We run crop-spraying crews for smallholder farms, where fields are too small or too wet for a tractor boom. The crews travel by pickup and need a battery-powered spraying quadcopter that one person can set up, fill and fly.

1. It carries 10 litres of spray liquid (10 kg).
2. Ready to fly with a full tank, it weighs no more than 30 kg.
3. Spread for flight, it fits within 2.0 m square over the propeller tips.
4. Folded without tools, it fits within 1.0 m square and 0.7 m high.
5. With a full tank it can hover for at least 8 minutes on one charge, with a fifth of the charge left.
6. For gusts, it can pull at least 1.7 times its full weight for ten seconds.
7. It sprays at least 2 litres a minute and covers a strip about 4 m wide from 2 m above the crop. It doesn't drip when the spray is off.
8. It survives a 3 g landing with a full tank, taken on two corners of the landing gear.
9. It works at up to 40 °C, in its own spray mist and in rinse water, with pesticides and liquid fertiliser. The electronics stay dry.
10. It holds its height over uneven crops, and gives the pilot a forward picture and light at dusk.
11. Batteries change in the field without tools. Propellers come off with ordinary hex keys.
12. The tank's filler takes the vented G2 caps that our depots stock.
13. We need 100 a year.

**Design reasoning**

**What the weight asks of the rotors**

I budget 15.7 kg dry with batteries, so 25.7 kg full, or 252 N. Each rotor carries 63 N in hover. For the structure I take 150 N upward at each rotor, which covers the gust case.

Disc size decides the hover time. A 760 mm propeller sweeps 0.454 m², so its ideal hover power is 63^1.5/√(2 × 1.2 × 0.454) = 480 W. With real blades and motors I estimate 80 A from a 44.4 V supply. Two 8 Ah packs, used to 80 %, then last 12.8/80 h = 9.6 minutes. A 600 mm propeller would make a smaller machine, but power rises as 760/600 and the time falls to 7.6 minutes. So I take 760 mm. With rotors 700 mm from the centre, neighbours stand 990 mm apart with 230 mm between discs, and the craft spreads 990 + 760 = 1,750 mm.

One 16 Ah pack would put all 80 A through one 90 A plug. Two packs halve that, and sit one on each side of the canopy, each under a hook-and-loop strap.

**Carrying thrust into a thin frame**

About the middle of its two root blocks, an arm applies 150 × (700 − 242) = 69 N m. A single 6 mm laminate plate, 52 mm wide at the corner, would see 69,000/(52 × 6²/6) = 220 MPa, far too much for phenolic. Two 3 mm plates with 50 mm between them carry the same moment as a push and a pull of 69/0.053 = 1.3 kN. Eight 2 mm walls bedded in sealant, with an inner root block at each corner, close the space between them. The box, with the gasketed canopy on top, is to keep spray off the electronics in the body, but the battery sockets still need seals, which the model lacks. One 5.5 mm hole in the floor, with the tank close below it, drains the box and lets the barometer breathe.

The inner arm is aluminium tube, 34.9 mm with a 2.1 mm wall. The plain tube sees 34 MPa where the spray hose enters (150 × 382/1,677 mm³). I estimate 79 MPa at the edge of the hose slot, against 240. Beyond the hinge the moment is smaller, and a 35 × 27 mm phenolic tube sees 14 MPa at the hinge rivets. It is less stiff than aluminium, so arm vibration is on my test list.

**Folding without tools**

If the arms folded straight up, the pods would stand 368 + 290 + 44 = 702 mm high, just over the limit. Any level hinge pin also puts the thrust moment straight about the pin. I use upright pins, 410 mm from the centre. All four arms swing the same way round through 125°, each along one side of the body. With the blades laid along the arms, the bundle is about 860 mm square.

A fluted sleeve locks each joint. It is a union nut: its lip pulls on a 30° cone on the inner half, and its M45 × 1.5 thread draws the outer half against the joint face. The pin's eye has 0.3 mm of play, so the pin doesn't keep the faces from closing. Peak thrust puts 150 × 283 mm = 42 N m on this joint. Hand tightening gives perhaps 600 N, which keeps the faces fully shut only to about 4 N m, and hover alone brings 18 N m. Once the faces begin to part, the sleeve itself works as the tie, at 1 kN or more on its loaded side at peak thrust. That is my least comfortable detail. Shut faces would take nearly 3 kN in hover and over 6 kN at peak, so the sleeve needs a stronger way to tighten by hand, or a fatigue sum for parting faces, before its cycling test. A greased O-ring resists loosening, but a sleeve that still backs off would let the arm fold in flight. Before release, each sleeve must therefore get a catch, freed by hand, that stops it from turning back; it adds a little weight and belongs in the cycling test. So far this need is missed: I still have to work out a catch that holds at whatever angle the sleeve comes tight, and that then clears the sleeve's 42 mm of travel.

Hose and leads pass the hinge through liners that hold them on the side away from the pin. A fold draws in about 49 mm of hose and 41 mm of lead. I leave 59 and 50 mm of slack.

**Drives**

| Axis | Needs | Has |
|---|---|---|
| Rotor | about 2.8 N m in hover at 25.7 kg, 5.2 in gusts at 27.9 kg | 3.5 N m rated, 6 peak |
| Pump | 14 W of liquid power (3.5 bar × 2.4 L/min) | 60 W |
| Fold, lock, blades | hand | stops, thread, O-ring friction |

The rotors are driven directly, without gears. Two 6901 bearings carry each shaft, and the upper one takes the lift. Vanes under the bell draw air past the speed controller and through the stator. I estimate a 45 K winding rise in hover.

The blades are injection-moulded PA6-GF30. Their roots are cored so that no section is very thick. I estimate 55 MPa there at 3,900 rpm, to be proved by overspeed and fatigue tests on moist blades at 40 °C.

**Liquid**

Two 5 litre side tanks would free the belly, but if one drained first, 49 N at 200 mm would leave 10 N m to trim. One polyethylene tank hangs centrally on four rubber dampers. Its lower sides slope in to a narrow floor with a sump, and I estimate 11 litres brimful. The filler stands behind the frame, clear of the canopy.

A fixed spray boom could be only 1 m wide inside the folded limit. A drop rod under each rotor gives the same nozzle spacing, folds with its arm and uses the downwash. Four size 015 fan tips pass 0.6 L/min each. A spring-loaded diaphragm shuts each nozzle: 5.3 N on the ring between 5.5 and 11.25 mm opens at 0.7 bar, well above the head of the tank.

**Landing on two corners**

Three g on two skid ends is 3 × 274/2 = 411 N each at 27.9 kg. The end stands 169 mm from the fitting, so the 19 mm aluminium skid sees 411 × 169/428 = 162 MPa, against 240. The phenolic legs lean out 20°, and crossbars stop them from spreading. A height radar sits on the front crossbar. Lamps and a camera share a housing on the front wall.

**Making a hundred**

At this volume I avoid tools except where shape demands them: the blade moulds, the rotomould for the tank and the forming tool for the canopy. Plates and walls are routed, so inside corners get cutter reliefs. Tubes are sawn and drilled in jigs. Most fittings are milled or turned aluminium, anodised. Small housings and the crossbar tees are printed in PA12. Stators, magnet rings, pump, nozzles, electronics and fasteners are bought.

Blades are sorted on a moment balance into pairs that match within 8 g mm. Each bell is balanced with its magnet ring and shaft, by putty between the vanes, before it goes onto its pod. I allow half an hour a rotor, so 400 rotors take 200 hours a year.

**Wiring and assembly**

The packs join on one heavy-copper board. Each pod gets a supply pair and a signal lead through its arm. The rotor feeds have no fuse, since one that opened in flight would drop the craft. Pulling the battery plugs isolates everything.

The stubs are bonded into their blocks on a surface plate and screwed to the bottom plate. Then come the landing-gear sockets, the tank with its pump, the legs, and the arms with their pods. The walls, board and top plate close the box, followed by modules, canopy, batteries and propellers. The board lifts out through a hatch under the controller deck. A propeller comes off whole, with a key passed through its top plate.

**Check against the brief**

1. 10 litres: about 11 brimful by estimate, to be confirmed by filling.
2. 30 kg: not shown yet. The budget gave 25.7 kg; with everything drawn, partly because phenolic tubes need 4 mm walls, I estimate 17.9 kg dry and 27.9 kg full. The catches come on top, so all parts must be weighed.
3. 2.0 m spread: met, 1.75 m.
4. Folded: met, about 0.86 m square and 0.59 m high.
5. Hover: 9.6 minutes by calculation, about 8.5 at the heavier mass and 8.2 there at 40 °C; to be tested.
6. Gusts: the plugs allow 240 A for ten seconds, and 3^(2/3) = 2.1 times the weight, or 1.9 if heavy; to be tested.
7. Flow met at 2.4 L/min. Strip width and dripping to be tested.
8. Landing: the skids hold by calculation. Legs, skid tees, sockets, printed crossbar tees and the bottom plate still need sums for a landing on both ends of one skid, then a drop test.
9. Heat, sealing and chemicals: to be tested, once the battery sockets have seals.
10. Height, picture and light: fitted; height holding to be tested.
11. Batteries and propellers: met, straps and plugs by hand, and four M3 screws a propeller with a 2.5 mm key.
12. G2 filler: met, 59.6 mm with 11 threads an inch.
13. 100 a year: the processes suit it, with an estimated 200 hours of bench work for pairing blades and balancing bells; machining and assembly hours are still to be worked out.

Set-up, filling and flying by one person are still to be tried, with about 14 kg to lift before the packs go on.

One weakness comes with four rotors: losing one loses the craft. Nearly 28 kg could then come down on someone, so the flight controller must be set to keep the craft inside a fence, over ground cleared of people. The pilot sets the fence for each field, and the rotors don't start without it. Speed is limited to 6 m/s and height to 10 m above the ground. Braking at 3 m/s² takes 6²/(2 × 3) = 6 m, and a fall from 10 m lasts 1.43 s and carries the craft 8.6 m. With 10 m more for wind, position error and tumbling, everyone, the pilot included, stays at least 25 m outside the fence. The controller also stops all rotors if the craft tips past 60°. These settings aren't in the model yet and are to be tested in flight. They can't protect someone who walks in; that stays open, and I must ask the buyer who keeps watch.

The model still lacks the sleeve catches, and without them the craft must not fly.

design.py (build123d, millimetres) builds the pieces and their assembly, and ends with product, the parts list, where each made piece names the folder of its shop programs. Its other words: bodies: what moves as one, the first standing still; joins: how the copies of a body hold; joints: a tree, each at 0 in the pose drawn; stops: copies that meet at the end of a range; springs: their two ends; cables: drawn only; order: each copy with the way it comes from, and how far; show: about six seconds of the product at work; carries: the load of its use; yearly: how many are made in a year; spec: the ratings, loads, sizes and flows of such a product; drives: what moves each axis; tools: tool points with their payload; balances: it walks, flies, swims or balances. Part 1 of 4:

FILE: design.py
"""Ten-litre crop-spraying quadcopter with folding arms. The headlights face -y."""
import functools
import math

from build123d import *


# ---------------------------------------------------------------- main sizes
ROTOR_R = 700  # centre to each rotor axis
ARM_Z = 368
ARM_ANGLES = (225, 315, 45, 135)  # front left, front right, rear right, rear left
ARM_NAMES = ("front left", "front right", "rear right", "rear left")
HANDS = (1, -1, 1, -1)  # 1 turns anticlockwise from above
ROTOR_ANGLES = (-34, 22, -35, 45)  # of each yoke, from +x
BLADE_ANGLES = ((0, 0), (-4, 12), (-88, 88), (-90, 90))
VALVE_ANGLES = (20, 160, 200, 340)
TAP = {2.5: 2.05, 3: 2.5, 4: 3.3, 5: 4.2}
CLEAR = {2.5: 2.9, 3: 3.4, 4: 4.5, 5: 5.5}
LEAD_IN = 0.5

# ---------------------------------------------------------------- centre box
PLATE_T, WALL_T, BOX_H = 3, 2, 50
FLOOR_Z, ROOF_Z = ARM_Z - BOX_H / 2, ARM_Z + BOX_H / 2
BELLY_Z, DECK_Z = FLOOR_Z - PLATE_T, ROOF_Z + PLATE_T
PLATE_CORNERS = ((60, 225), (148, 187), (168, 205), (205, 168), (187, 148))  # one quarter
NOSE_W, NOSE_Y, SIDE_X, SIDE_Y = 55, 216, 180, 145  # centre line of the walls
TAB_W, TAB_H, SLOT_W = 16, 2.8, 2.4
WALL_GAP = 0.25  # at each end of a wall, filled with sealant
SPACERS = [(sx * x, sy * y) for x, y in ((80, 53), (52, 168)) for sx in (1, -1) for sy in (1, -1)]
SPACER_D = 7.94  # 5/16 inch bar
HATCH, DECK = (128, 214), (156, 90)  # the board lifts out through the hatch; the deck across it leaves two wiring wells
DECK_SCREWS = [(x, y) for x in (-71, 71) for y in (-30, 30)]
KEY_HOLE_D = 7  # over the tank's screws, under the canopy
BREATHER_AT, BREATHER_D = (0, -85), 5.5  # vents the box for the barometer and drains it; the tank shields it from spray
SOCKET_Y, SOCKET_CUT, SOCKET_PITCH, SOCKET_FLANGE = 32, (23, 12), 33, 4  # XT90 panel socket in each side wall
LAMP_X, LAMP_D, CAMERA_D, LAMP_DEPTH = 36, 21, 14, 15
LAMP_SCREWS = [(x, z) for x in (-49, 49) for z in (-19, 19)]
LAMP_WIRE_D = 9
BOARD, BOARD_T, POST_H = (120, 110), 2, 8  # distribution board
BOARD_HOLES = [(x, y) for x in (-54, 54) for y in (-49, 49)]
BOARD_Z = FLOOR_Z + POST_H
PACK_PADS = [(x, 18) for x in (30, 10, -10, -30)]  # plus and minus of the right pack, then of the left
SENSOR_X, SENSOR, SENSOR_EYE, SENSOR_PORT_Z = 100, (14, 24, 37), 10, 13  # a current sensor round one tail of each pack
POD_PADS_R, POD_PADS_PITCH = 55, 12
BOARD_PLUGS = {"pump": (-50, -8), "power module": (0, 46), "left lamp": (-18, -47), "camera": (-6, -47), "lamp switch": (6, -47), "right lamp": (18, -47)}
POWER_D, SIGNAL_D, POD_PLUG_X, CLIP_X = 4.5, 3, 84, 112  # leads to each pod, their plug and their clip
XT60_PITCH, XT90_PITCH = 7.2, 11
GROMMET_AT, GROMMET_D, GROMMET_LEADS, GROMMET_R = (-165, -112), 16, (3.5, 2.5, 2.5), 4  # leads to pump, meter and radar
LEVEL_AT, LEVEL_D, LEVEL_LEAD = (148, 26), 10, 2.5  # the level sensor's grommet

# ---------------------------------------------------------------- canopy, batteries, antenna
CANOPY_SHEET, CANOPY_T = 2, 1.5
GASKET_T, GASKET_GAP = 3, 2.2
CANOPY_Z = DECK_Z + GASKET_GAP
CANOPY_SCREW_R, CANOPY_SCREW_SIDE = 242, 15
SKIRT = ((0, 219), (45, 218), (84, 208), (119, 187), (148, 158), (170, 128), (182, 95), (184, 48), (184, 0))  # one quarter of its plan
SKIRT_ROWS = ((0, 0), (7, 0.5), (14, 1.5), (20, 3), (25, 6), (28, 11), (29, 18))  # height, step in
SPINE_ROWS = ((-214, 58, 62, 13, 21), (-200, 66, 76, 30, 39), (-182, 71, 86, 46, 56), (-160, 77, 94, 62, 73), (-134, 83, 99, 75, 86), (-104, 88, 99, 83, 94), (-66, 92, 99, 88, 99),
              (-20, 93, 99, 89, 100), (30, 93, 99, 88, 99), (75, 90, 99, 83, 94), (112, 85, 98, 72, 83), (145, 79, 94, 57, 68), (172, 72, 84, 41, 51),
              (194, 65, 74, 27, 36), (212, 58, 62, 13, 21))  # y, half width at the crease and at the foot, height of crease and crown
CREASE_R = 6
CHEEK_ROWS, CHEEK_R = (((56, -209), (130, -168), (164, -111.5), 23), ((45, -147), (87, -131), (97, -114), 63), ((44, -141), (80, -128), (89, -117), 66)), 5  # half plan, height
RECESS_Y, RECESS_DRAFT, RECESS_R = (-109, 77), 4, 4
BATTERY, BATTERY_CAP = (74, 170, 83), 28
BATTERY_X, BATTERY_Y = 141.5, -16
LEAD_OUTLETS = [Vector(x, BATTERY[1] / 2 + 2, 32) for x in (-28, 16)]
TRAY_T, TRAY_SEAT, TRAY_LIP, PAD_T = 4, 2.2, 14, 3
TRAY_SCREWS = [(x, y) for x in (-27, 27) for y in (-24, 24)]
STRAP_W, STRAP_T, STRAP_X, STRAP_WAY = 25, 1.2, 34.6, 2
BATTERY_Z = DECK_Z + TRAY_T + PAD_T
MAST_Y, MAST_PAD_Z, MAST_D, MAST_L = 82, 96, 10, 69
MAST_WALL, MAST_SEAT = 1.5, 4
ANTENNA_D, ANTENNA_H, ANTENNA_SEAT_H = 62, 11, 15
ANTENNA_Z = MAST_SEAT + MAST_L + ANTENNA_SEAT_H
ANTENNA_SOCKET = (5, 2.8, 3)  # JST SH, four pins: the plug passes the 6 mm bores of foot and seat

# ---------------------------------------------------------------- arms, measured from the centre along the arm
TUBE_D, TUBE_WALL, TUBE_SEAT = 35, 4, 35.1
STUB_D, STUB_WALL = 34.925, 2.1  # 1 3/8 inch aluminium tube: 79 MPa at the hose slot under 150 N of thrust
BUNG_L = 10
CLAMP_X, SOCKET_X, CLAMP_T, CLAMP_W, CLAMP_SCREW_Y = 224, 248, 12, 48, 18.5
CLAMP_STOP, CLAMP_THREAD = 2, 10
COLLAR_D, COLLAR_L = 40, 42
ROOT_RIVET_X = 279
ARM_TIE_X, ARM_TIE_W, ARM_TIE_D = 291, 10, 44
JOINT_X = 417  # the face where the hinge halves meet
PIN_X, PIN_Y, PIN_D, PIN_L, FOLD = -7, 16, 4, 24, 125  # from that face
PIN_EYE = 4.3  # lets the joint faces close, so that the pin is idle in flight
PIN_FACE_D = 7  # spot face, with which the pin is pressed flush
KNUCKLE_D, KNUCKLE_L, HINGE_D, HINGE_BORE = 43.3, 13, 39, 22
SHOULDER_ANGLE, RIM_CHAMFER = 30, 1.5  # the cone behind the inner knuckle, and the mouth of its bore
LINER_L, LINER_WALL, LINER_KEY_D, LINER_KEY_L, LINER_KEY_Z = 6, 1.2, 6.35, 3, 9.5
HOSE_LANE, POWER_LANE, SIGNAL_LANE = -6.3, (-2.6, 5.6), -1.6  # where the lines cross the joint, on the side away from the pin
INNER_L, INNER_SEAT, OUTER_L, OUTER_SEAT = 73, 25, 62, 6
INNER_RIVET_X, OUTER_RIVET_X = -42, 35
RIVET_D, RIVET_HEAD = 3.3, 5.8  # the hole for a 3.2 rivet to ISO 15984, which swells to fill it
TONGUE_T, TONGUE_R, FORK_W, FORK_DEPTH, LUG_L = 9.9, 4.5, 10, 16.5, 3
PINCH_D, PINCH_L, PINCH_Z, PINCH_W, SLIT_W, SLIT_L = 37.3, 10, 22, 16, 2, 20
LOCK_THREAD, LOCK_PITCH, LOCK_D, LOCK_FROM, LOCK_TO = 45, 1.5, 50, -21, 20
THREAD_FROM, THREAD_END, THREAD_RELIEF = 8, 15.5, 3.15
LOCK_LIP, LOCK_CORE, LOCK_MOUTH = 40.4, 43.5, 45.6  # the sleeve's bores; the lip slides over the stub rivets' heads
LOCK_TRAVEL = INNER_L - PINCH_L + LOCK_FROM
FLUTES, FLUTE_D, FLUTE_DEPTH, FLUTE_L = 18, 9.525, 1, 29
SLEEVE_RING, RING_GROOVE = (43, 1.5), (THREAD_END, 18)  # a greased O-ring, squeezed 13 %, keeps the sleeve from shaking loose
STUB_FROM, STUB_TO = CLAMP_X + CLAMP_STOP, JOINT_X - INNER_SEAT
HOSE_IN_X, HOSE_OUT_X, HOSE_SLOT = 318, 588, (26, 9)
HOOK_X, HOOK_W = 332, 12

# ---------------------------------------------------------------- pods, measured from the rotor axis at the arm's height
POD_D, POD_BOTTOM, POD_TOP, POD_ROOF = 89, -21, 4, -1
POD_MOUTH, POD_NECK, POD_SEAT, POD_HUMP, POD_SOCKET_D = -96, -57, -50, -47, 40
POD_LUG_X, POD_LUG_Y, POD_LUG_Z = -82, 30, -8
POD_PINCH = ((-77, -26), (-68, -26))
POD_RIVET_X = -88
POD_CHAMFER, COVER_ROUND = 1, 2
BOOT_D, BOOT_LIP, BOOT_L, BOOT_GRIP = 42.5, 1.8, 4, 1
SAW_D, SAW_W, SAW_AT = 50, 1.5, (-76, -40, -1)  # the clamp's slit
POD_ROOM_R, POD_WAY_D, POD_WAY_Z = 41, 14, -8.5
COVER_T = 4.76  # 3/16 inch plate
AIR_INLET, AIR_WAY = (34.5, 8, 40), (21.75, 9.5, 28)  # curved slots: radius, width, angle
COVER_THREAD = 9
COVER_SCREWS = [(x, y) for x in (-28, 28) for y in (-28, 28)]
TUBE_FROM, TUBE_TO = JOINT_X + OUTER_SEAT, ROTOR_R + POD_SEAT
HUB_SCREW_R, HUB_SCREW_N, HUB_PILOT_D, HUB_FLANGE_D, HUB_FLANGE_Z = 20, 3, 28, 56, 8
HUB_RECESS = 1.8  # deeper than the hub's pilot, so that only the flange seats
BEARING = (12, 24, 6)  # 6901
BEARING_Z = (2.5, 25.5)
BEARING_LIP_D, BEARING_SEAT = 21, BEARING[1] + 0.03  # with room for retaining compound
STATOR_D, STATOR_H, STATOR_BORE, TEETH, MAGNETS = 81, 20, 30, 36, 42
CAN_D, CAN_BORE, CAN_Z, BELL_TOP = 88, 85, (6, 31), 42
FAN_D, FAN_VANES, VANE_T, VANE_H, VANE_R = (48, 80), 12, 2, 3, 3.3  # under the bell
BELL_BORE = 12.5  # the journals pass it freely
PROP_CIRCLE, PROP_PILOT = 30, 16  # four M3 on a 30 mm circle, as on 8120 motors
PIVOT_X, ROOT_R, ROOT_T, WASHER_T, SLEEVE_D, PIVOT_HOLE = 36, 13, 9, 1, 8, 4.2
YOKE_W, YOKE_WEB, YOKE_PAD, YOKE_POST, CAP_T = 28, 4, 7, (17, 22.5), 4
PIVOT_L = ROOT_T + 2 * WASHER_T + 0.2  # the sleeve, which the screw clamps
BLADE_RING, BLADE_GROOVE = (15, 2), (2.8, 1.4)  # an O-ring in the top plate, squeezed 20 %, sets the blade's friction
YOKE_H = YOKE_PAD + PIVOT_L
BLADE_Z, BLADE_SWING = BELL_TOP + YOKE_PAD + WASHER_T + ROOT_T / 2, 92
CORE_R, CORE_W, CORE_END, CORE_WEB = 8.5, 2, 38, 3.4  # grooves in both faces of the thick root
CAMBER = 1.1  # of a section's swell: 150 N at 3900 rpm
BLADE_ROWS = ((16, 13, -13, 0, 0, ROOT_T, ROOT_T), (26, 14, -15, 5, 0, 7.6, 6.2), (40, 17, -22, 13, -0.6, 5.5, 2.7), (60, 21, -33, 19, -2, 4.6, 1.2), (86, 23, -41, 19, -3, 4.5, 1),
              (120, 23, -40, 16, -3, 4.3, 1), (160, 21, -36, 14, -2, 4, 1), (205, 18, -32, 12, -1, 3.5, 1), (250, 15, -27, 10, 0, 3, 1), (290, 11, -23, 9, 1, 2.5, 1),
              (320, 7, -20, 8, 2, 2, 1), (337, 3, -18.5, 7, 2, 1.6, 1), (344, -3, -14.5, 7, 2, 1.3, 1))  # from the pivot: leading and trailing edge, pitch, rise, thickness, edge

# ---------------------------------------------------------------- drop rods and nozzles
MOUNT_Z, MOUNT_L, MOUNT_SOCKET = POD_BOTTOM - COVER_T, 56, 20
MOUNT_SCREWS, MOUNT_GRIP = ((0, -14.5), (0, 14.5)), 5.4
ROD_D, ROD_WALL, ROD_L = 16, 2, 116
NOZZLE_SEAT = 16
NOZZLE_Z = MOUNT_Z - MOUNT_L - ROD_L - NOZZLE_SEAT  # the valve's axis
FEED_D, FEED_BORE, FEED_SLANT, FEED_KNEE, FEED_BEND, FEED_OUT = 6, 4, 55, -78, 20, 46
COUPLER_L, PUSH_DEPTH = 32, 14
NOZZLE_TOP, NOZZLE_SLIT, NOZZLE_PINCH, NOZZLE_LUG = 34, 1.5, (12.5, 29.5), 5  # the socket's mouth, slit and screw, and half its lug's width
BARB_D, BARB_L, BARB_BORE, FERRULE = 4.8, 12, 2.8, (5.8, 7, 8)  # for a 4 mm hose bore
VALVE_SEAT, VALVE_T, VALVE_LIFT = 16, 2, 1.5
VALVE_D, VALVE_ROOM, VALVE_PAD, VALVE_WEB, VALVE_MOUTH = 17, 14, 8.5, 0.6, 23
BAYONET_Z, BODY_END = -25, -28.4
SPRING_D, SPRING_WIRE, SPRING_L, SPRING_FREE, SPRING_COILS = 8, 0.8, 21, 25.5, 8  # 5.3 N: the valve opens at 0.7 bar

# ---------------------------------------------------------------- landing gear; places on a leg count from the skid's axis
GEAR_D, GEAR_WALL, GEAR_SEAT, FITTING_D = 18, 4, 18.1, 24
SKID_X, SKID_L, LEG_Y, LEG_LEAN = 275, 500, 66, 20
SKID_D, SKID_WALL, SKID_SEAT = 19.05, 2.1, 19.15  # 3/4 inch aluminium tube: 150 MPa in a 3 g landing on two ends
CUSHION_D, CUSHION_BORE, CUSHION_L = 40, 18.5, 170
CROSS_D = 3.2  # for the M3 cross bolts
SKID_Z = CUSHION_D / 2
LEG_SPAN = (BELLY_Z - SKID_Z) / math.cos(math.radians(LEG_LEAN))
TEE_L, TEE_TOP, TEE_SEAT, TEE_BOLT = 30, 31, 11, 22
FOOT_L, FOOT_SEAT, FOOT_BOLT, FOOT_FLANGE, FOOT_SCREW_Y = 46, 14, 34, (28, 50, 13), 18.5
LEG_SLIT = 15
LEG_L = LEG_SPAN - TEE_SEAT - FOOT_SEAT
BAR_AT, BAR_SEAT, BAR_BOLT = 47, 15, 27
BAR_Z = SKID_Z + BAR_AT * math.cos(math.radians(LEG_LEAN))
BAR_END = SKID_X - BAR_AT * math.sin(math.radians(LEG_LEAN))
BAR_L = 2 * (BAR_END - BAR_SEAT)
RADAR_X, RADAR_CASE, RADAR, RADAR_BOLT = -174, (82, 54, 42), (62, 38, 8), 54

# ---------------------------------------------------------------- tank and pump
TANK_T, TANK_R, TANK_TOP, TANK_BELT, TANK_BOTTOM = 3, 14, 330, 254, 182
TANK_FRONT = ((50, TANK_BOTTOM), (170, TANK_BELT), (139, TANK_TOP))  # half width, height
TANK_SIDE = ((-126, TANK_BOTTOM), (-176, 232), (-170, TANK_TOP), (142, TANK_TOP), (142, 215), (122, TANK_BOTTOM))
TANK_PLAN = ((55, -184), (180, -90), (180, 150))
NOTCH, NOTCH_SLOPE = ((56, -60), (11, 30)), 13  # half section of the channel between the two front lobes
SUMP_Y, SUMP_Z, NECK_FLANGE = 80, 136, 2.5
OUTLET_D, OUTLET_PITCH, OUTLET_L, OUTLET_BORE, OUTLET_SPIGOT = 28, 1.5, 14, 18, 22
OUTLET_FLANGE, LEVEL_Z = (-2, -4.5), -14  # from the end of the neck
FILLER_Y, FILLER_W, FILLER_Z, FILLER_TOP = 266, 96, 278, 326
NECK_D, NECK_PITCH, NECK_H, NECK_BORE, NECK_SPIGOT = 59.6, 25.4 / 11, 24, 47, 50  # G2 thread for the cap
TANK_HANGERS = [(x, y) for x in (-92, 92) for y in (-122, 104)]
TANK_BEADS = (-60, 50)  # stiffen the top
TANK_STUDS = [(x, z) for x in (-39, 39) for z in (250, 302)]  # spare fixing points on the front
PUMP_HANGERS = [(x, y) for x in (-37, 37) for y in (-90, -48)]
NUT_D, NUT_L, NUT_FLANGE = {3: 6, 5: 9}, {3: 8, 5: 12}, 1
PUMP_PLATE_Z = TANK_BOTTOM - NUT_FLANGE - COVER_T
DAMPER_D, DAMPER_H, DAMPER_LIP, DAMPER_HOLE, DAMPER_BORE = 15, BELLY_Z - TANK_TOP - NUT_FLANGE, 2.2, 11, 7.5
DAMPER_HEAD = DAMPER_LIP + 1
PUMP_Y, PUMP_Z, PUMP_PORT = -156, 143, 32
PUMP_FEET = [(x, y) for x in (-30, 30) for y in (-108, -72)]
TONGUE_Y, TONGUE_W, TONGUE_H, BEND_R = -117, 40, 32, 7.5  # the pump plate's tongue stands in the tank's notch
TONGUE = ((TONGUE_W / 2, COVER_T + BEND_R), (TONGUE_W / 2, COVER_T + BEND_R + 2), (9, TONGUE_H))
METER_X, METER_L = -77, 56
ELBOW_X, ELBOW_Z, ELBOW_ARM = 118, 100, 28
SUCTION_D, RISER_D = 12, 8
HOSE_TEES = ((-105, -176, 270), (-163, 0, 180), (163, 0, 0))  # x, y, direction of the ear
HOSE_TEE_ARM, HOSE_TEE_SEAT, HOSE_TEE_D, TEE_EAR = 16, 4, 12, 11

SUB, BASE = Mode.SUBTRACT, (Align.CENTER, Align.CENTER, Align.MIN)


# ---------------------------------------------------------------- features that many pieces share
def polar(r, angle):
    return r * math.cos(math.radians(angle)), r * math.sin(math.radians(angle))


def circle_of(r, count, start=0):
    return [polar(r, start + 360 * k / count) for k in range(count)]


def on_arms(r, side):
    """Plan places to each side of all four arms."""
    return [(polar(r, a)[0] + polar(s, a + 90)[0], polar(r, a)[1] + polar(s, a + 90)[1]) for a in ARM_ANGLES for s in (-side, side)]


def both_sides(half):
    return [*half, *((-x, y) for x, y in reversed(half))]


def rod(d, a, b, mode=Mode.ADD):
    """A round boss or hole from a to b."""
    way = Vector(b) - Vector(a)
    add(Solid.make_cylinder(d / 2, way.length, Plane(a, z_dir=way)), mode=mode)


def block(x, y, z, mode=Mode.ADD):
    add(Solid.make_box(x[1] - x[0], y[1] - y[0], z[1] - z[0], Plane((x[0], y[0], z[0]))), mode=mode)


def holes(d, places, z0, z1, mode=SUB):
    with Locations(*[(x, y, z0) for x, y in places]):
        Cylinder(d / 2, z1 - z0, align=BASE, mode=mode)


def countersink(d, at, into):
    """A 90 degree cone, d across at the mouth: a countersink or a bore's lead-in."""
    add(Solid.make_cone(d / 2, max(d / 2 - 2, 0.5), min(2, d / 2 - 0.5), Plane(at, z_dir=into)), mode=SUB)


def chamfered(steps):
    """Corners (radius, place) of a turned outline given as (diameter, place) or (diameter, place, chamfer)."""
    points, out = [Vector(s[0] / 2, s[1]) for s in steps], []
    for k, (p, s) in enumerate(zip(points, steps)):
        out += [p + (q - p).normalized() * s[2] for q in (points[k - 1], points[(k + 1) % len(points)])] if len(s) > 2 else [p]
    return [(p.X, p.Y) for p in out]


def turned(steps, axis=Axis.Z, mode=Mode.ADD):
    with BuildSketch(Plane.XZ) as section:
        with BuildLine():
            Polyline([p if axis == Axis.Z else p[::-1] for p in chamfered(steps)], close=True)
        make_face()
    revolve(section.sketch, axis, mode=mode)


def outline(points, radius=0, plane=Plane.XY):
    with BuildSketch(plane) as shape:
        with BuildLine():
            Polyline(points, close=True)
        make_face()
        if radius:
            fillet(shape.vertices(), radius)
    return shape.sketch


def ring_steps(bore, d, length, *edge):
    return ((bore, 0, *edge), (d, 0, *edge), (d, length, *edge), (bore, length, *edge))


def make_turned(steps, axis=Axis.Z):
    with BuildPart() as part:
        turned(steps, axis)
    return part.part


def make_ring(bore, d, length):
    with BuildPart() as part:
        Cylinder(d / 2, length, align=BASE)
        Hole(bore / 2)
    return part.part


def make_slab(w, length, t, radius):
    with BuildPart() as part:
        with BuildSketch():
            RectangleRounded(w, length, radius)
        extrude(amount=t)
    return part.part


# ---------------------------------------------------------------- centre box
PLATE_OUTLINE = both_sides([*((x, -y) for x, y in PLATE_CORNERS), *reversed(PLATE_CORNERS)])
CLAMP_SCREWS = on_arms(CLAMP_X + CLAMP_T / 2, CLAMP_SCREW_Y) + on_arms(SOCKET_X + CLAMP_T / 2, CLAMP_SCREW_Y)
CANOPY_SCREWS = on_arms(CANOPY_SCREW_R, CANOPY_SCREW_SIDE)
FOOT_X = SKID_X - LEG_SPAN * math.sin(math.radians(LEG_LEAN))
FOOT_SCREWS = [(sx * FOOT_X, sy * LEG_Y + s * FOOT_SCREW_Y) for sx in (1, -1) for sy in (-1, 1) for s in (-1, 1)]
TRAY_HOLES = [(s * BATTERY_X + x, BATTERY_Y + y) for s in (1, -1) for x, y in TRAY_SCREWS]
TEE_SCREWS = [(x + polar(TEE_EAR, a)[0], y + polar(TEE_EAR, a)[1]) for x, y, a in HOSE_TEES]
SLANT_L, SLANT = math.hypot(SIDE_Y - NOSE_W, NOSE_Y - SIDE_X), math.degrees(math.atan2(NOSE_Y - SIDE_X, SIDE_Y - NOSE_W))
SLANT_WALLS = [(sx * (NOSE_W + SIDE_Y) / 2, sy * (NOSE_Y + SIDE_X) / 2, -sx * sy * SLANT, SLANT_L) for sx in (1, -1) for sy in (-1, 1)]
END_WALLS = [(0, s * NOSE_Y, 0, 2 * NOSE_W) for s in (-1, 1)]
SIDE_WALLS = [(s * SIDE_X, 0, 90, 2 * SIDE_Y) for s in (1, -1)]  # x, y, direction, length
TAB_SLOTS = [(x + polar(s * length / 4, a)[0], y + polar(s * length / 4, a)[1], a) for x, y, a, length in SLANT_WALLS + END_WALLS + SIDE_WALLS for s in (-1, 1)]
BROACH_D = 4.2


def plate_blank():
    with BuildSketch() as blank:
        add(outline(PLATE_OUTLINE, 12))
        with Locations(*[Location((x, y), a) for x, y, a in TAB_SLOTS]):
            SlotCenterToCenter(TAB_W, SLOT_W, mode=SUB)
    return blank.sketch


def make_bottom_plate():
    with BuildPart() as part:
        extrude(plate_blank(), PLATE_T, dir=(0, 0, 1))
        holes(CLEAR[4], CLAMP_SCREWS, 0, PLATE_T)
        holes(CLEAR[5], FOOT_SCREWS, 0, PLATE_T)
        holes(DAMPER_HOLE, TANK_HANGERS, 0, PLATE_T)
        holes(CLEAR[3], SPACERS, 0, PLATE_T)
        holes(BROACH_D, BOARD_HOLES + TEE_SCREWS, 0, PLATE_T)
        holes(GROMMET_D, [GROMMET_AT], 0, PLATE_T)
        holes(LEVEL_D, [LEVEL_AT], 0, PLATE_T)
        holes(BREATHER_D, [BREATHER_AT], 0, PLATE_T)
    return part.part


def make_top_plate():
    with BuildPart() as part:
        extrude(plate_blank(), PLATE_T, dir=(0, 0, 1))
        with BuildSketch():
            RectangleRounded(*HATCH, 15)
        extrude(amount=PLATE_T, mode=SUB)
        holes(CLEAR[4], CLAMP_SCREWS, 0, PLATE_T)
        holes(CLEAR[3], SPACERS, 0, PLATE_T)
        holes(BROACH_D, CANOPY_SCREWS + TRAY_HOLES + DECK_SCREWS, 0, PLATE_T)
        holes(KEY_HOLE_D, TANK_HANGERS, 0, PLATE_T)
    return part.part


def make_controller_deck():
    with BuildPart() as part:
        add(make_slab(*DECK, PLATE_T, 8))
        holes(CLEAR[3], DECK_SCREWS, 0, PLATE_T)
    return part.part


def wall_blank(length):
    """A wall lying flat, with two tabs on each long edge and cutter reliefs beside them."""
    with BuildSketch() as blank:
        Rectangle(length - 2 * WALL_GAP, BOX_H)
        with Locations((-length / 4, 0), (length / 4, 0)):
            Rectangle(TAB_W, BOX_H + 2 * TAB_H)
            with GridLocations(TAB_W + SLOT_W, BOX_H, 2, 2):
                Circle(SLOT_W / 2, mode=SUB)
    return blank.sketch


def make_wall(length):
    with BuildPart() as part:
        extrude(wall_blank(length), WALL_T)
    return part.part


def make_slant_wall():
    return make_wall(SLANT_L)


def make_rear_wall():
    return make_wall(2 * NOSE_W)


def make_front_wall():
    with BuildPart() as part:
        extrude(wall_blank(2 * NOSE_W), WALL_T)
        holes(BROACH_D, LAMP_SCREWS, 0, WALL_T)
        holes(LAMP_WIRE_D, [(x, 0) for x in (-LAMP_X, 0, LAMP_X)], 0, WALL_T)
    return part.part


def make_side_wall():
    with BuildPart() as part:
        extrude(wall_blank(2 * SIDE_Y), WALL_T)
        with BuildSketch():
            with Locations((SOCKET_Y, 0)):
                RectangleRounded(*SOCKET_CUT, 1.5)
        extrude(amount=WALL_T, mode=SUB)
        holes(CLEAR[3], [(SOCKET_Y + s * SOCKET_PITCH / 2, 0) for s in (-1, 1)], 0, WALL_T)
    return part.part


SPACER_TURNED = ((0, 0), (SPACER_D, 0, 0.4), (SPACER_D, BOX_H, 0.4), (0, BOX_H))
SPACER_THREAD = 9


def make_spacer():
    with BuildPart() as part:
        turned(SPACER_TURNED)
        for z, way in ((0, 1), (BOX_H, -1)):
            rod(3, (0, 0, z), (0, 0, z + way * SPACER_THREAD), SUB)
            rod(TAP[3], (0, 0, z), (0, 0, z + way * (SPACER_THREAD + 2)), SUB)
    return part.part


POST_TURNED = ring_steps(CLEAR[3], 7, POST_H)


def make_board_post():
    return make_turned(POST_TURNED)


def make_distribution_board():
    with BuildPart() as part:
        Box(*BOARD, BOARD_T, align=BASE)
        holes(3.2, BOARD_HOLES, 0, BOARD_T)
    return part.part


def make_lamp_housing():
    """Its back lies on z = 0; two hooded lamps flank the camera."""
    with BuildPart() as part:
        with BuildSketch():
            RectangleRounded(2 * NOSE_W - 2, BOX_H - 3, 4)
        extrude(amount=2.5)
        hood = both_sides(((42, -21), (53, -8), (53, 8), (42, 21)))
        brow = both_sides(((41, -17), (51, -7), (51, 7), (41, 18)))
        loft([outline(hood, 6, Plane.XY.offset(2.5)), outline(brow, 6, Plane.XY.offset(LAMP_DEPTH + 3))])
        extrude(outline(both_sides(((40, -15), (49, -6), (49, 6), (40, 16))), 5, Plane.XY.offset(10)), 10, dir=(0, 0, 1), mode=SUB)
        block((-22, 22), (-24, -12), (10, 20), SUB)
        holes(LAMP_D + 4, [(-LAMP_X, 0), (LAMP_X, 0)], 10, LAMP_DEPTH, Mode.ADD)
        holes(CAMERA_D + 4, [(0, 0)], 10, 12, Mode.ADD)
        holes(LAMP_D + 0.3, [(-LAMP_X, 0), (LAMP_X, 0)], 2, LAMP_DEPTH)
        holes(CAMERA_D + 0.3, [(0, 0)], 2, 12)
        holes(LAMP_WIRE_D, [(x, 0) for x in (-LAMP_X, 0, LAMP_X)], 0, 2)
        with Locations((-16, 0), (16, 0)):  # cored from behind
            Box(12, 32, 8, align=BASE, mode=SUB)
        holes(CLEAR[3], LAMP_SCREWS, 0, 2.5)
        holes(6.6, LAMP_SCREWS, 2.5, 20)
    return part.part


def make_lamp():
    with BuildPart() as part:
        turned(((0, 0), (LAMP_D, 0, LEAD_IN), (LAMP_D, 14, 1), (0, 14)))
        holes(5, circle_of(4.5, 3, 90), 14, 14.6, Mode.ADD)
    return part.part


def make_camera():
    return make_turned(((0, 0), (CAMERA_D, 0, LEAD_IN), (CAMERA_D, 11), (11, 11), (11, 15, 0.5), (7, 15), (6, 14), (0, 14)))


def keyed(w, h, z0, z1, mode=Mode.ADD):
    """The nose or the mouth of an XT plug: two corners are cut off at the minus pole, so that it enters one way only."""
    half = ((-w / 2, -h / 2), (w / 2 - h / 3, -h / 2), (w / 2, -h / 6))
    extrude(outline([*half, *((x, -y) for x, y in reversed(half))], 0, Plane.XY.offset(z0)), z1 - z0, dir=(0, 0, 1), mode=mode)


def make_pod_socket():
    """XT60, on the board's tails."""
    with BuildPart() as part:
        keyed(16, 8, -8, 0)
        keyed(13.6, 6, 0, 7.5)
        holes(3.5, circle_of(XT60_PITCH / 2, 2), 0, 7.5)
    return part.part


def make_pod_plug():
    with BuildPart() as part:
        keyed(16, 8, 0, 16)
        keyed(13.8, 6.2, 0, 8, SUB)
        holes(3.55, circle_of(XT60_PITCH / 2, 2), 1, 8, Mode.ADD)
    return part.part


def make_battery_socket():
    """XT90 panel socket, fitted from inside with its tails on; the wall's outer face is z = 0."""
    with BuildPart() as part:
        with BuildSketch(Plane.XY.offset(-WALL_T)):
            RectangleRounded(SOCKET_PITCH + 9, 16, 4)
        extrude(amount=-SOCKET_FLANGE)
        with BuildSketch(Plane.XY.offset(-14)):
            RectangleRounded(SOCKET_CUT[0] - 0.4, SOCKET_CUT[1] - 0.4, 1.5)
        extrude(amount=21)
        keyed(20, 9.2, -3, 7, SUB)
        holes(4.5, circle_of(XT90_PITCH / 2, 2), -18, 6, Mode.ADD)
        holes(3, circle_of(SOCKET_PITCH / 2, 2), -WALL_T - SOCKET_FLANGE, -WALL_T)
    return part.part


def make_battery_plug():
    """XT90 plug; the leads enter at z = 0."""
    with BuildPart() as part:
        with BuildSketch():
            RectangleRounded(21, 10, 2)
        extrude(amount=14)
        keyed(19.6, 8.8, 14, 24)
        holes(4.5, circle_of(XT90_PITCH / 2, 2), 14, 24)
    return part.part


GROMMET_WAYS = circle_of(GROMMET_R, len(GROMMET_LEADS), 30)


def make_grommet(d, leads, places):
    """Seals round each lead. It is slit to each hole, so that the plugs needn't pass; the slits are left out"""
    with BuildPart() as part:
        turned(((0, -1.5), (d + 2, -1.5, 0.7), (d + 2, 0), (d + 0.2, 0), (d + 0.2, PLATE_T), (d + 5, PLATE_T), (d + 5, PLATE_T + 1.5, 0.7), (0, PLATE_T + 1.5)))
        for bore, place in zip(leads, places):
            holes(bore, [place], -2, PLATE_T + 2)
    return part.part


def make_current_sensor():
    """Stands on the floor; its hinged core closes round a lead that runs along x"""
    t, w, h = SENSOR
    with BuildPart() as part:
        with BuildSketch(Plane.YZ):
            RectangleRounded(w, h, 3, align=(Align.CENTER, Align.MIN))
            with Locations((0, BOX_H / 2)):
                Circle(SENSOR_EYE / 2, mode=SUB)
        extrude(amount=t / 2, both=True)
        with Locations((0, w / 2, SENSOR_PORT_Z)):
            Box(PORT[0], 2 * PORT_DEPTH, PORT[1], mode=SUB)
    return part.part


def make_cable_clip():
    """A stick-on stand-off whose eye grips a pod's power pair; the eye is the origin."""
    with BuildPart() as part:
        block((-9, 9), (-9, 9), (-BOX_H / 2, 2 - BOX_H / 2))
        with BuildSketch(Plane.YZ):
            Rectangle(4, BOX_H / 2, align=(Align.CENTER, Align.MAX))
            SlotCenterToCenter(XT60_PITCH, POWER_D + 3)
            SlotCenterToCenter(XT60_PITCH, POWER_D, mode=SUB)
        extrude(amount=3, both=True)
    return part.part


def make_module(w, length, h, ports):
    """A cased electronic module with a row of sockets in each end."""
    with BuildPart() as part:
        with BuildSketch():
            RectangleRounded(w, length, 3)
        extrude(amount=h)
        chamfer(part.edges().group_by(Axis.Z)[-1], 1)
        with Locations((0, 0, h / 2)):
            with GridLocations(PORT_PITCH, length, ports, 2):
                Box(PORT[0], 2 * PORT_DEPTH, PORT[1], mode=SUB)
    return part.part


PORT, PORT_PITCH, PORT_DEPTH = (7, 4.5), 9, 2
MODULES = {"Flight controller": ((0, 0, DECK_Z + PLATE_T + PAD_T), (72, 54, 17, 7)), "Power module": ((-36, 140, DECK_Z), (48, 34, 14, 3)),
           "CAN hub": ((36, 140, DECK_Z), (48, 34, 12, 3)), "Receiver": ((0, -142, DECK_Z), (52, 36, 13, 3))}  # place, sizes


# ---------------------------------------------------------------- canopy
def skirt_section(z, step):
    half = [*SKIRT, *((x, -y) for x, y in SKIRT[-2::-1])]
    plan = [Vector(x, y, z) for x, y in [*half, *((-x, y) for x, y in half[-2:0:-1])]]
    points = [p + (plan[(k + 1) % len(plan)] - plan[k - 1]).normalized().cross(Vector(0, 0, step)) for k, p in enumerate(plan)]
    points = points[len(SKIRT) - 1:] + points[:len(SKIRT) - 1]
    return Wire([Edge.make_spline(points, periodic=True, parameters=list(range(len(points) + 1)))])


def spine_section(k, inset):
    """Two drafted flanks, two creases and the crown."""
    y, half, spread, crease, crown = SPINE_ROWS[k]
    a, b = SPINE_ROWS[max(k - 1, 0)], SPINE_ROWS[min(k + 1, len(SPINE_ROWS) - 1)]
    drop = inset * math.hypot(1, (b[4] - a[4]) / (b[0] - a[0]))
    half, spread, crease, crown, foot = half - inset, spread - inset, crease - drop, crown - drop, -5 - inset
    with BuildSketch(Plane.XZ.offset(-y)) as section:
        with BuildLine():
            Polyline((-half, crease), (-spread, foot), (spread, foot), (half, crease))
            ThreePointArc((half, crease), (0, crown), (-half, crease))
        make_face()
        fillet(section.vertices().group_by(Axis.Y)[-1], CREASE_R - inset)
    return section.sketch.face().outer_wire()


@functools.cache
def canopy_dome(inset):
    """Skirt, cheeks and spine, less the battery recesses: the outside, or with the wall as inset the inside."""
    rows = [(-7 - inset, inset - 1)]
    for k, (z, step) in enumerate(SKIRT_ROWS):
        a, b = SKIRT_ROWS[max(k - 1, 0)], SKIRT_ROWS[min(k + 1, len(SKIRT_ROWS) - 1)]
        lean = math.atan2(b[1] - a[1], b[0] - a[0])
        rows.append((z - inset * math.sin(lean), step + inset * math.cos(lean)))
    draft = math.tan(math.radians(RECESS_DRAFT))
    recess = [(RECESS_Y[0] - inset - z * draft, z) for z in (90, -20)] + [(RECESS_Y[1] + inset + z * draft, z) for z in (-20, 90)]
    with BuildPart() as dome:
        add(Solid.make_loft([skirt_section(*row) for row in rows]))
        extrude(outline(recess, 0, Plane.YZ), 250, both=True, mode=SUB)
        walls = [f for f in dome.faces().filter_by(GeomType.PLANE) if abs(f.normal_at().Y) > 0.9]
        fillet([e for f in walls for e in f.edges() if e.center().Z > 0], RECESS_R - inset)
        loft([outline(both_sides((*front, (x - 0.7 * inset, y - inset))), CHEEK_R - inset, Plane.XY.offset(z - 1.2 * inset)) for *front, (x, y), z in CHEEK_ROWS], ruled=True)
        add(Solid.make_loft([spine_section(k, inset) for k in range(len(SPINE_ROWS))]))
        with Locations((0, MAST_Y, MAST_PAD_Z - 16)):
            Cone(33 - 1.4 * inset, 17 - 0.4 * inset, 16 - inset, align=BASE)
    return dome.part


def canopy_rim():
    """The trim line: the plate's outline, less a bay for each battery."""
    with BuildSketch() as rim:
        add(outline(PLATE_OUTLINE, 12))
        with Locations(*[(s * (BATTERY_X + 30.5), BATTERY_Y) for s in (1, -1)]):
            RectangleRounded(BATTERY[0] + 64, BATTERY[1] + 10, 10, mode=SUB)
    return rim.sketch


def make_canopy():
    with BuildPart() as part:
        extrude(canopy_rim(), CANOPY_T, dir=(0, 0, 1))
        add(canopy_dome(0))
        add(canopy_dome(CANOPY_T), mode=SUB)
        block((-250, 250), (-250, 250), (-20, 0), SUB)
        holes(CLEAR[3], CANOPY_SCREWS, 0, CANOPY_T)
        holes(MAST_D + 0.5, [(0, MAST_Y)], MAST_PAD_Z - 5, MAST_PAD_Z)
    return part.part


def make_canopy_gasket():
    """Foam under the canopy's rim"""
    with BuildPart() as part:
        extrude(canopy_rim(), GASKET_T, dir=(0, 0, 1))
        window = both_sides(((55, -211), (120, -180), (162, -124), (162, -117), (94, -117), (94, 85), (174, 85), (162, 124), (120, 180), (55, 211)))
        extrude(outline(window, 2), GASKET_T, dir=(0, 0, 1), mode=SUB)
        holes(9, CLAMP_SCREWS, 0, GASKET_T)
        holes(7, CANOPY_SCREWS, 0, GASKET_T)
    return part.part


RIM_SPACER_TURNED = ring_steps(CLEAR[3], 7, GASKET_GAP)


def make_rim_spacer():
    return make_turned(RIM_SPACER_TURNED)


MAST_FOOT_TURNED = ((6, -10), (MAST_D, -10, 0.8), (MAST_D, -2), (8.6, -2), (8.6, 0), (26, 0), (26, 3, 1), (13, 3), (13, 16), (MAST_D + 0.1, 16, 0.4), (MAST_D + 0.1, MAST_SEAT), (6, MAST_SEAT))
ANTENNA_SEAT_TURNED = ((MAST_D + 0.1, -10, 0.4), (13, -10), (13, 2), (22, 10), (40, 13), (40, ANTENNA_SEAT_H), (6, ANTENNA_SEAT_H), (6, 0), (MAST_D + 0.1, 0))


def make_mast_foot():
    return make_turned(MAST_FOOT_TURNED)


def make_mast():
    return make_ring(MAST_D - 2 * MAST_WALL, MAST_D, MAST_L)


def make_antenna_seat():
    return make_turned(ANTENNA_SEAT_TURNED)


def make_mast_bush():
    """Slit along its length, it is closed round the lead once the plug is through."""
    with BuildPart() as part:
        add(make_ring(4, 6, ANTENNA_Z + 12))
        block((0, 4), (-0.15, 0.15), (0, ANTENNA_Z + 12), SUB)
    return part.part


def make_antenna():
    with BuildPart() as part:
        turned(((0, 0), (42, 0), (ANTENNA_D, 4), (ANTENNA_D, ANTENNA_H), (0, ANTENNA_H)))
        fillet(part.edges().filter_by(GeomType.CIRCLE).group_by(Axis.Z)[-1], 3)
        Box(*ANTENNA_SOCKET, align=BASE, mode=SUB)
    return part.part


# ---------------------------------------------------------------- batteries
def make_battery():
    """Cells between two end caps, with a sunk panel in each flank and the lead outlets at the rear."""
    w, length, h = BATTERY
    waist = 2 * STRAP_X - STRAP_T
    with BuildPart() as part:
        with Locations(*[(0, s * (length - BATTERY_CAP) / 2) for s in (1, -1)]):
            Box(w, BATTERY_CAP, h, align=BASE)
        fillet(part.edges(), 3)
        with BuildSketch(Plane.XZ):
            RectangleRounded(waist, h - 2, 2, align=(Align.CENTER, Align.MIN))
        extrude(amount=length / 2 - 10, both=True)
        with Locations(*[(s * waist / 2, 0, h / 2) for s in (1, -1)]):
            Box(3, 96, h - 22, mode=SUB)
        for outlet in LEAD_OUTLETS:
            rod(9, outlet, outlet - (0, 3, 0))
    return part.part


def make_battery_tray():
    """Lips hold the pack's ends and waist; the strap lies in a channel across the underside."""
    w, length, waist = BATTERY[0], BATTERY[1] + 0.6, STRAP_X - STRAP_T / 2
    with BuildPart() as part:
        with BuildSketch():
            RectangleRounded(w, length + 5, 8)
        extrude(amount=TRAY_LIP)
        with BuildSketch(Plane.XY.offset(TRAY_T)):
            Rectangle(2 * waist + 0.6, length)
            with GridLocations(0, length - BATTERY_CAP - 1, 1, 2):
                Rectangle(w, BATTERY_CAP + 1)
        extrude(amount=TRAY_LIP, mode=SUB)
        block((-w, w), (-STRAP_W / 2 - 1, STRAP_W / 2 + 1), (0, STRAP_WAY), SUB)
        with BuildSketch():
            with GridLocations(2 * waist + 10, 0, 2, 1):
                Rectangle(10, STRAP_W + 2)
            with GridLocations(0, 100, 1, 2):
                RectangleRounded(40, 44, 8)
        extrude(amount=TRAY_LIP, mode=SUB)
        holes(CLEAR[3], TRAY_SCREWS, 0, TRAY_T)
        holes(6.4, TRAY_SCREWS, TRAY_SEAT, TRAY_T)
    return part.part


def make_battery_pad():
    with BuildPart() as part:
        add(make_slab(BATTERY[0] - 10, BATTERY[1] - 4, PAD_T, 4))
        holes(3, TRAY_SCREWS, 0, PAD_T)  # for the key
    return part.part


def make_controller_pad():
    return make_slab(66, 48, PAD_T, 4)


def make_battery_strap():
    """A loop round battery and tray; the roof of the tray's channel is z = 0."""
    h = TRAY_T - STRAP_WAY + PAD_T + BATTERY[2] - 2
    with BuildPart() as part:
        with BuildSketch(Plane.XZ):
            with Locations((0, h / 2)):
                RectangleRounded(2 * STRAP_X + STRAP_T, h + 2 * STRAP_T, STRAP_T)
                Rectangle(2 * STRAP_X - STRAP_T, h, mode=SUB)
        extrude(amount=STRAP_W / 2, both=True)
    return part.part


# ---------------------------------------------------------------- arms; each piece lies along x
def clamp_block(waisted):
    """The block that stands between the plates, tapped M4 from above and below."""
    with BuildSketch(Plane.YZ) as section:
        Rectangle(CLAMP_W, BOX_H)
        if waisted:
            with Locations((-CLAMP_W / 2 - 6.5, 0), (CLAMP_W / 2 + 6.5, 0)):
                RectangleRounded(20, 22, 7, mode=SUB)
    extrude(section.sketch, CLAMP_T)
    for y in (-CLAMP_SCREW_Y, CLAMP_SCREW_Y):
        for s in (-1, 1):
            rod(4, (CLAMP_T / 2, y, s * BOX_H / 2), (CLAMP_T / 2, y, s * (BOX_H / 2 - CLAMP_THREAD)), SUB)
            rod(TAP[4], (CLAMP_T / 2, y, s * BOX_H / 2), (CLAMP_T / 2, y, s * (BOX_H / 2 - CLAMP_THREAD - 2)), SUB)


def rivet_holes(x, d, sides=(-1, 1)):
    for s in sides:
        rod(RIVET_D, (x, 0, 0), (x, s * (d / 2 + 1), 0), SUB)
        countersink(RIVET_HEAD + 0.4, (x, s * (d / 2 + 0.2), 0), (0, -s, 0))


def make_root_clamp():
    """Holds the stub's end and closes a corner of the box."""
    with BuildPart() as part:
        clamp_block(waisted=False)
        rod(TUBE_SEAT, (CLAMP_STOP, 0, 0), (CLAMP_T, 0, 0), SUB)
        rod(TUBE_D - 2 * TUBE_WALL, (0, 0, 0), (CLAMP_T, 0, 0), SUB)
        countersink(TUBE_SEAT + 2 * LEAD_IN, (CLAMP_T, 0, 0), (-1, 0, 0))
    return part.part


def make_root_socket():
    end = CLAMP_T + COLLAR_L
    with BuildPart() as part:
        clamp_block(waisted=True)
        rod(COLLAR_D, (CLAMP_T, 0, 0), (end, 0, 0))
        rod(TUBE_SEAT, (0, 0, 0), (end, 0, 0), SUB)
        countersink(TUBE_SEAT + 2 * LEAD_IN, (end, 0, 0), (-1, 0, 0))
        rivet_holes(ROOT_RIVET_X - SOCKET_X, COLLAR_D)
    return part.part


BUNG_POWER, BUNG_SIGNAL = (4.5, 1), 8  # where the leads pass the bung


def make_root_bung():
    """Closed-cell foam that shuts the stub off from the box; the leads slide through it as the arm folds"""
    with BuildPart() as part:
        Cylinder(STUB_D / 2 - STUB_WALL + 0.5, BUNG_L, align=BASE)
        holes(POWER_D, both_sides([BUNG_POWER]), 0, BUNG_L)
        holes(SIGNAL_D, [(0, BUNG_SIGNAL)], 0, BUNG_L)
    return part.part


def make_arm_tie():
    """Wound on the root's collar in flight; unwound, it loops round the folded arm and its blades."""
    return make_turned(ring_steps(COLLAR_D, ARM_TIE_D, ARM_TIE_W), Axis.X)


def make_arm_tube(d, wall, start, end, rivets, slot):
    with BuildPart() as part:
        with BuildSketch(Plane.YZ):
            Circle(d / 2)
            Circle(d / 2 - wall, mode=SUB)
        extrude(amount=end - start)
        for x, side in rivets:
            rod(RIVET_D, (x - start, 0, 0), (x - start, side * TUBE_D, 0), SUB)
        with BuildSketch():
            with Locations((slot - start, 0)):
                SlotOverall(*HOSE_SLOT)
        extrude(amount=-TUBE_D, mode=SUB)
    return part.part


def make_hose_grommet():
    """Lines a tube's slot, where the hose slides as the arm folds."""
    length, w = HOSE_SLOT
    with BuildPart() as part:
        for rim, inside in ((0, TUBE_D - 2 * TUBE_WALL), (2, TUBE_D)):
            with BuildPart():
                with BuildSketch():
                    SlotOverall(length + rim, w + rim)
                    SlotOverall(length - 2, w - 2, mode=SUB)
                extrude(amount=-TUBE_D)
                turned(((inside, -length), (TUBE_D + 2, -length), (TUBE_D + 2, length), (inside, length)), Axis.X, Mode.INTERSECT)
    return part.part


HINGE_RIVETS = [(JOINT_X + x, side) for x in (INNER_RIVET_X, OUTER_RIVET_X) for side in (-1, 1)]
SOCKET_RIVETS = [(ROOT_RIVET_X, -1), (ROOT_RIVET_X, 1), (ROTOR_R + POD_RIVET_X, 1)]
STUB = (STUB_FROM, STUB_TO, SOCKET_RIVETS[:2] + HINGE_RIVETS[:2], HOSE_IN_X)
OUTER_TUBE = (TUBE_FROM, TUBE_TO, HINGE_RIVETS[2:] + SOCKET_RIVETS[2:], HOSE_OUT_X)


def make_stub():
    return make_arm_tube(STUB_D, STUB_WALL, *STUB)


def make_outer_tube():
    return make_arm_tube(TUBE_D, TUBE_WALL, *OUTER_TUBE)


def shoulder(d):
    """The corner of that diameter on the cone against which the sleeve's lip pulls."""
    return d, -KNUCKLE_L - (KNUCKLE_D - d) / 2 / math.tan(math.radians(SHOULDER_ANGLE))


NOSE_X, NOSE_D, NOSE_BORE = PIN_X - TONGUE_R, KNUCKLE_D - 2 * LEAD_IN, HINGE_BORE + 0.8  # the ring from which tongue and lug are milled

INNER_TURNED = ((TUBE_SEAT, -INNER_L, 0.4), (PINCH_D, -INNER_L, 0.3), (PINCH_D, PINCH_L - INNER_L), (HINGE_D, PINCH_L - INNER_L), shoulder(HINGE_D), shoulder(KNUCKLE_D),
                (KNUCKLE_D, 0, 0.3), (HINGE_BORE, 0, RIM_CHAMFER), (HINGE_BORE, -INNER_SEAT, 2), (TUBE_SEAT, -INNER_SEAT))
OUTER_TURNED = ((NOSE_BORE, NOSE_X), (NOSE_D, NOSE_X), (NOSE_D, 0), (KNUCKLE_D, LEAD_IN), (KNUCKLE_D, THREAD_FROM), (LOCK_THREAD, THREAD_FROM + 1), (LOCK_THREAD, THREAD_END),
                *((SLEEVE_RING[0], x) for x in RING_GROOVE), (LOCK_THREAD, RING_GROOVE[1]), (LOCK_THREAD, LOCK_TO), (HINGE_D, LOCK_TO + 2), (HINGE_D, OUTER_L - PINCH_L),
                (PINCH_D, OUTER_L - PINCH_L), (PINCH_D, OUTER_L, 0.3), (TUBE_SEAT, OUTER_L, 0.4), (TUBE_SEAT, OUTER_SEAT), (HINGE_BORE, OUTER_SEAT, LEAD_IN), (HINGE_BORE, 0.4), (NOSE_BORE, 0))
LOCK_RELIEF = (THREAD_FROM - 0.5 - THREAD_RELIEF, THREAD_FROM - 0.5)
LOCK_TURNED = ((LOCK_LIP, LOCK_FROM, LEAD_IN), (LOCK_D, LOCK_FROM, 1.2), (LOCK_D, LOCK_TO, LEAD_IN), (LOCK_MOUTH, LOCK_TO, LEAD_IN), (LOCK_MOUTH, THREAD_END), (LOCK_THREAD, THREAD_END - 0.3),
               (LOCK_THREAD, LOCK_RELIEF[1]), *((LOCK_MOUTH, x) for x in LOCK_RELIEF[::-1]), (LOCK_CORE, LOCK_RELIEF[0]), shoulder(LOCK_CORE), shoulder(LOCK_LIP))
NOTCH_R = 3.3


def socket_slit(x):
    with BuildSketch() as slit:
        with Locations((x, 0)):
            SlotOverall(2 * SLIT_L, SLIT_W)
    extrude(slit.sketch, HINGE_D, mode=SUB)


def fold_relief():
    """What the outer half's face sweeps through about the pin; its last flank is the stop."""
    def at(out, along):
        return PIN_X + polar(out, FOLD)[0] + polar(along, FOLD + 90)[0], PIN_Y + polar(out, FOLD)[1] + polar(along, FOLD + 90)[1]
    reach = -PIN_X
    with BuildSketch() as relief:
        with BuildLine():
            ThreePointArc(at(reach, reach), at(reach + NOTCH_R, reach + NOTCH_R), at(reach + 2 * NOTCH_R, reach))
            Polyline(at(reach + 2 * NOTCH_R, reach), at(reach + 2 * NOTCH_R, -4), (5, PIN_Y + 14), (5, PIN_Y), (0, PIN_Y))
            CenterArc((PIN_X, PIN_Y), reach, 0, FOLD)
            Line(at(reach, 0), at(reach, reach))
        make_face()
    return relief.sketch


def make_inner_hinge():
    """The half with two ears, the groove and the sleeve's shoulder; the joint face is x = 0."""
    with BuildPart() as part:
        turned(INNER_TURNED, Axis.X)
        block((-FORK_DEPTH, 0), (0, 30), (-FORK_W / 2, FORK_W / 2), SUB)
        block((-LUG_L - 0.5, 0), (-30, 0), (-FORK_W / 2, FORK_W / 2), SUB)
        mouth = [(x, z) for z, x in both_sides(((FORK_W / 2, -LEAD_IN), (FORK_W / 2 + LEAD_IN, 0)))]
        extrude(outline(mouth, 0, Plane.XZ), 30, both=True, mode=SUB)
        rod(LINER_KEY_D, (0, 0, -LINER_KEY_Z), (-FORK_DEPTH - LINER_KEY_L, 0, -LINER_KEY_Z), SUB)
        extrude(fold_relief(), 30, both=True, mode=SUB)
        holes(PIN_D - 0.02, [(PIN_X, PIN_Y)], -30, 30)
        holes(PIN_FACE_D, [(PIN_X, PIN_Y)], PIN_L / 2, 30)
        countersink(PIN_D + 2 * LEAD_IN, (PIN_X, PIN_Y, PIN_L / 2), (0, 0, -1))
        socket_slit(-INNER_L)
        rivet_holes(INNER_RIVET_X, HINGE_D)
    return part.part


def make_outer_hinge():
    """The half with the tongue, the lug and the lock thread; the joint face is x = 0."""
    with BuildPart() as part:
        turned(OUTER_TURNED, Axis.X)
        for z in ((TONGUE_T / 2, 30), (-30, -TONGUE_T / 2)):
            block((-20, 0), (-30, 30), z, SUB)
        with BuildSketch():
            with Locations((-10, 0)):
                Rectangle(20, 60)
            with Locations((PIN_X / 2, PIN_Y)):
                SlotCenterToCenter(-PIN_X, 2 * TONGUE_R, mode=SUB)
            with Locations((0, -PIN_Y)):
                Rectangle(2 * LUG_L, 2 * TONGUE_R, mode=SUB)
        extrude(amount=TONGUE_T, both=True, mode=SUB)
        holes(PIN_EYE, [(PIN_X, PIN_Y)], -30, 30)
        rod(LINER_KEY_D, (0, 0, LINER_KEY_Z), (LINER_KEY_L, 0, LINER_KEY_Z), SUB)
        socket_slit(OUTER_L)
        rivet_holes(OUTER_RIVET_X, HINGE_D)
    return part.part


def make_hinge_liner():
    """Lines each half's bore; its round saddle holds hose and leads away from the pin, so that they fold in a wide arc"""
    d, r = HINGE_BORE - 0.2, LINER_L / 2
    with BuildPart() as part:
        with BuildSketch():
            with Locations((-r, r + d / 2)):
                SlotCenterToCenter(d, LINER_L, rotation=90)
        extrude(amount=d, both=True)
        rod(d, (-2 * LINER_L, 0, 0), (LINER_L, 0, 0), Mode.INTERSECT)
        with BuildPart():
            rod(d, (-LINER_L, 0, 0), (0, 0, 0))
            rod(LINER_KEY_D - 0.25, (-LINER_KEY_L, 0, -LINER_KEY_Z), (0, 0, -LINER_KEY_Z))
            bore = d - 2 * LINER_WALL
            turned(((0, 0), (bore + 0.8, 0), (bore, -1), (bore, 1 - LINER_L), (bore + 0.8, -LINER_L), (0, -LINER_L)), Axis.X, SUB)
    return part.part
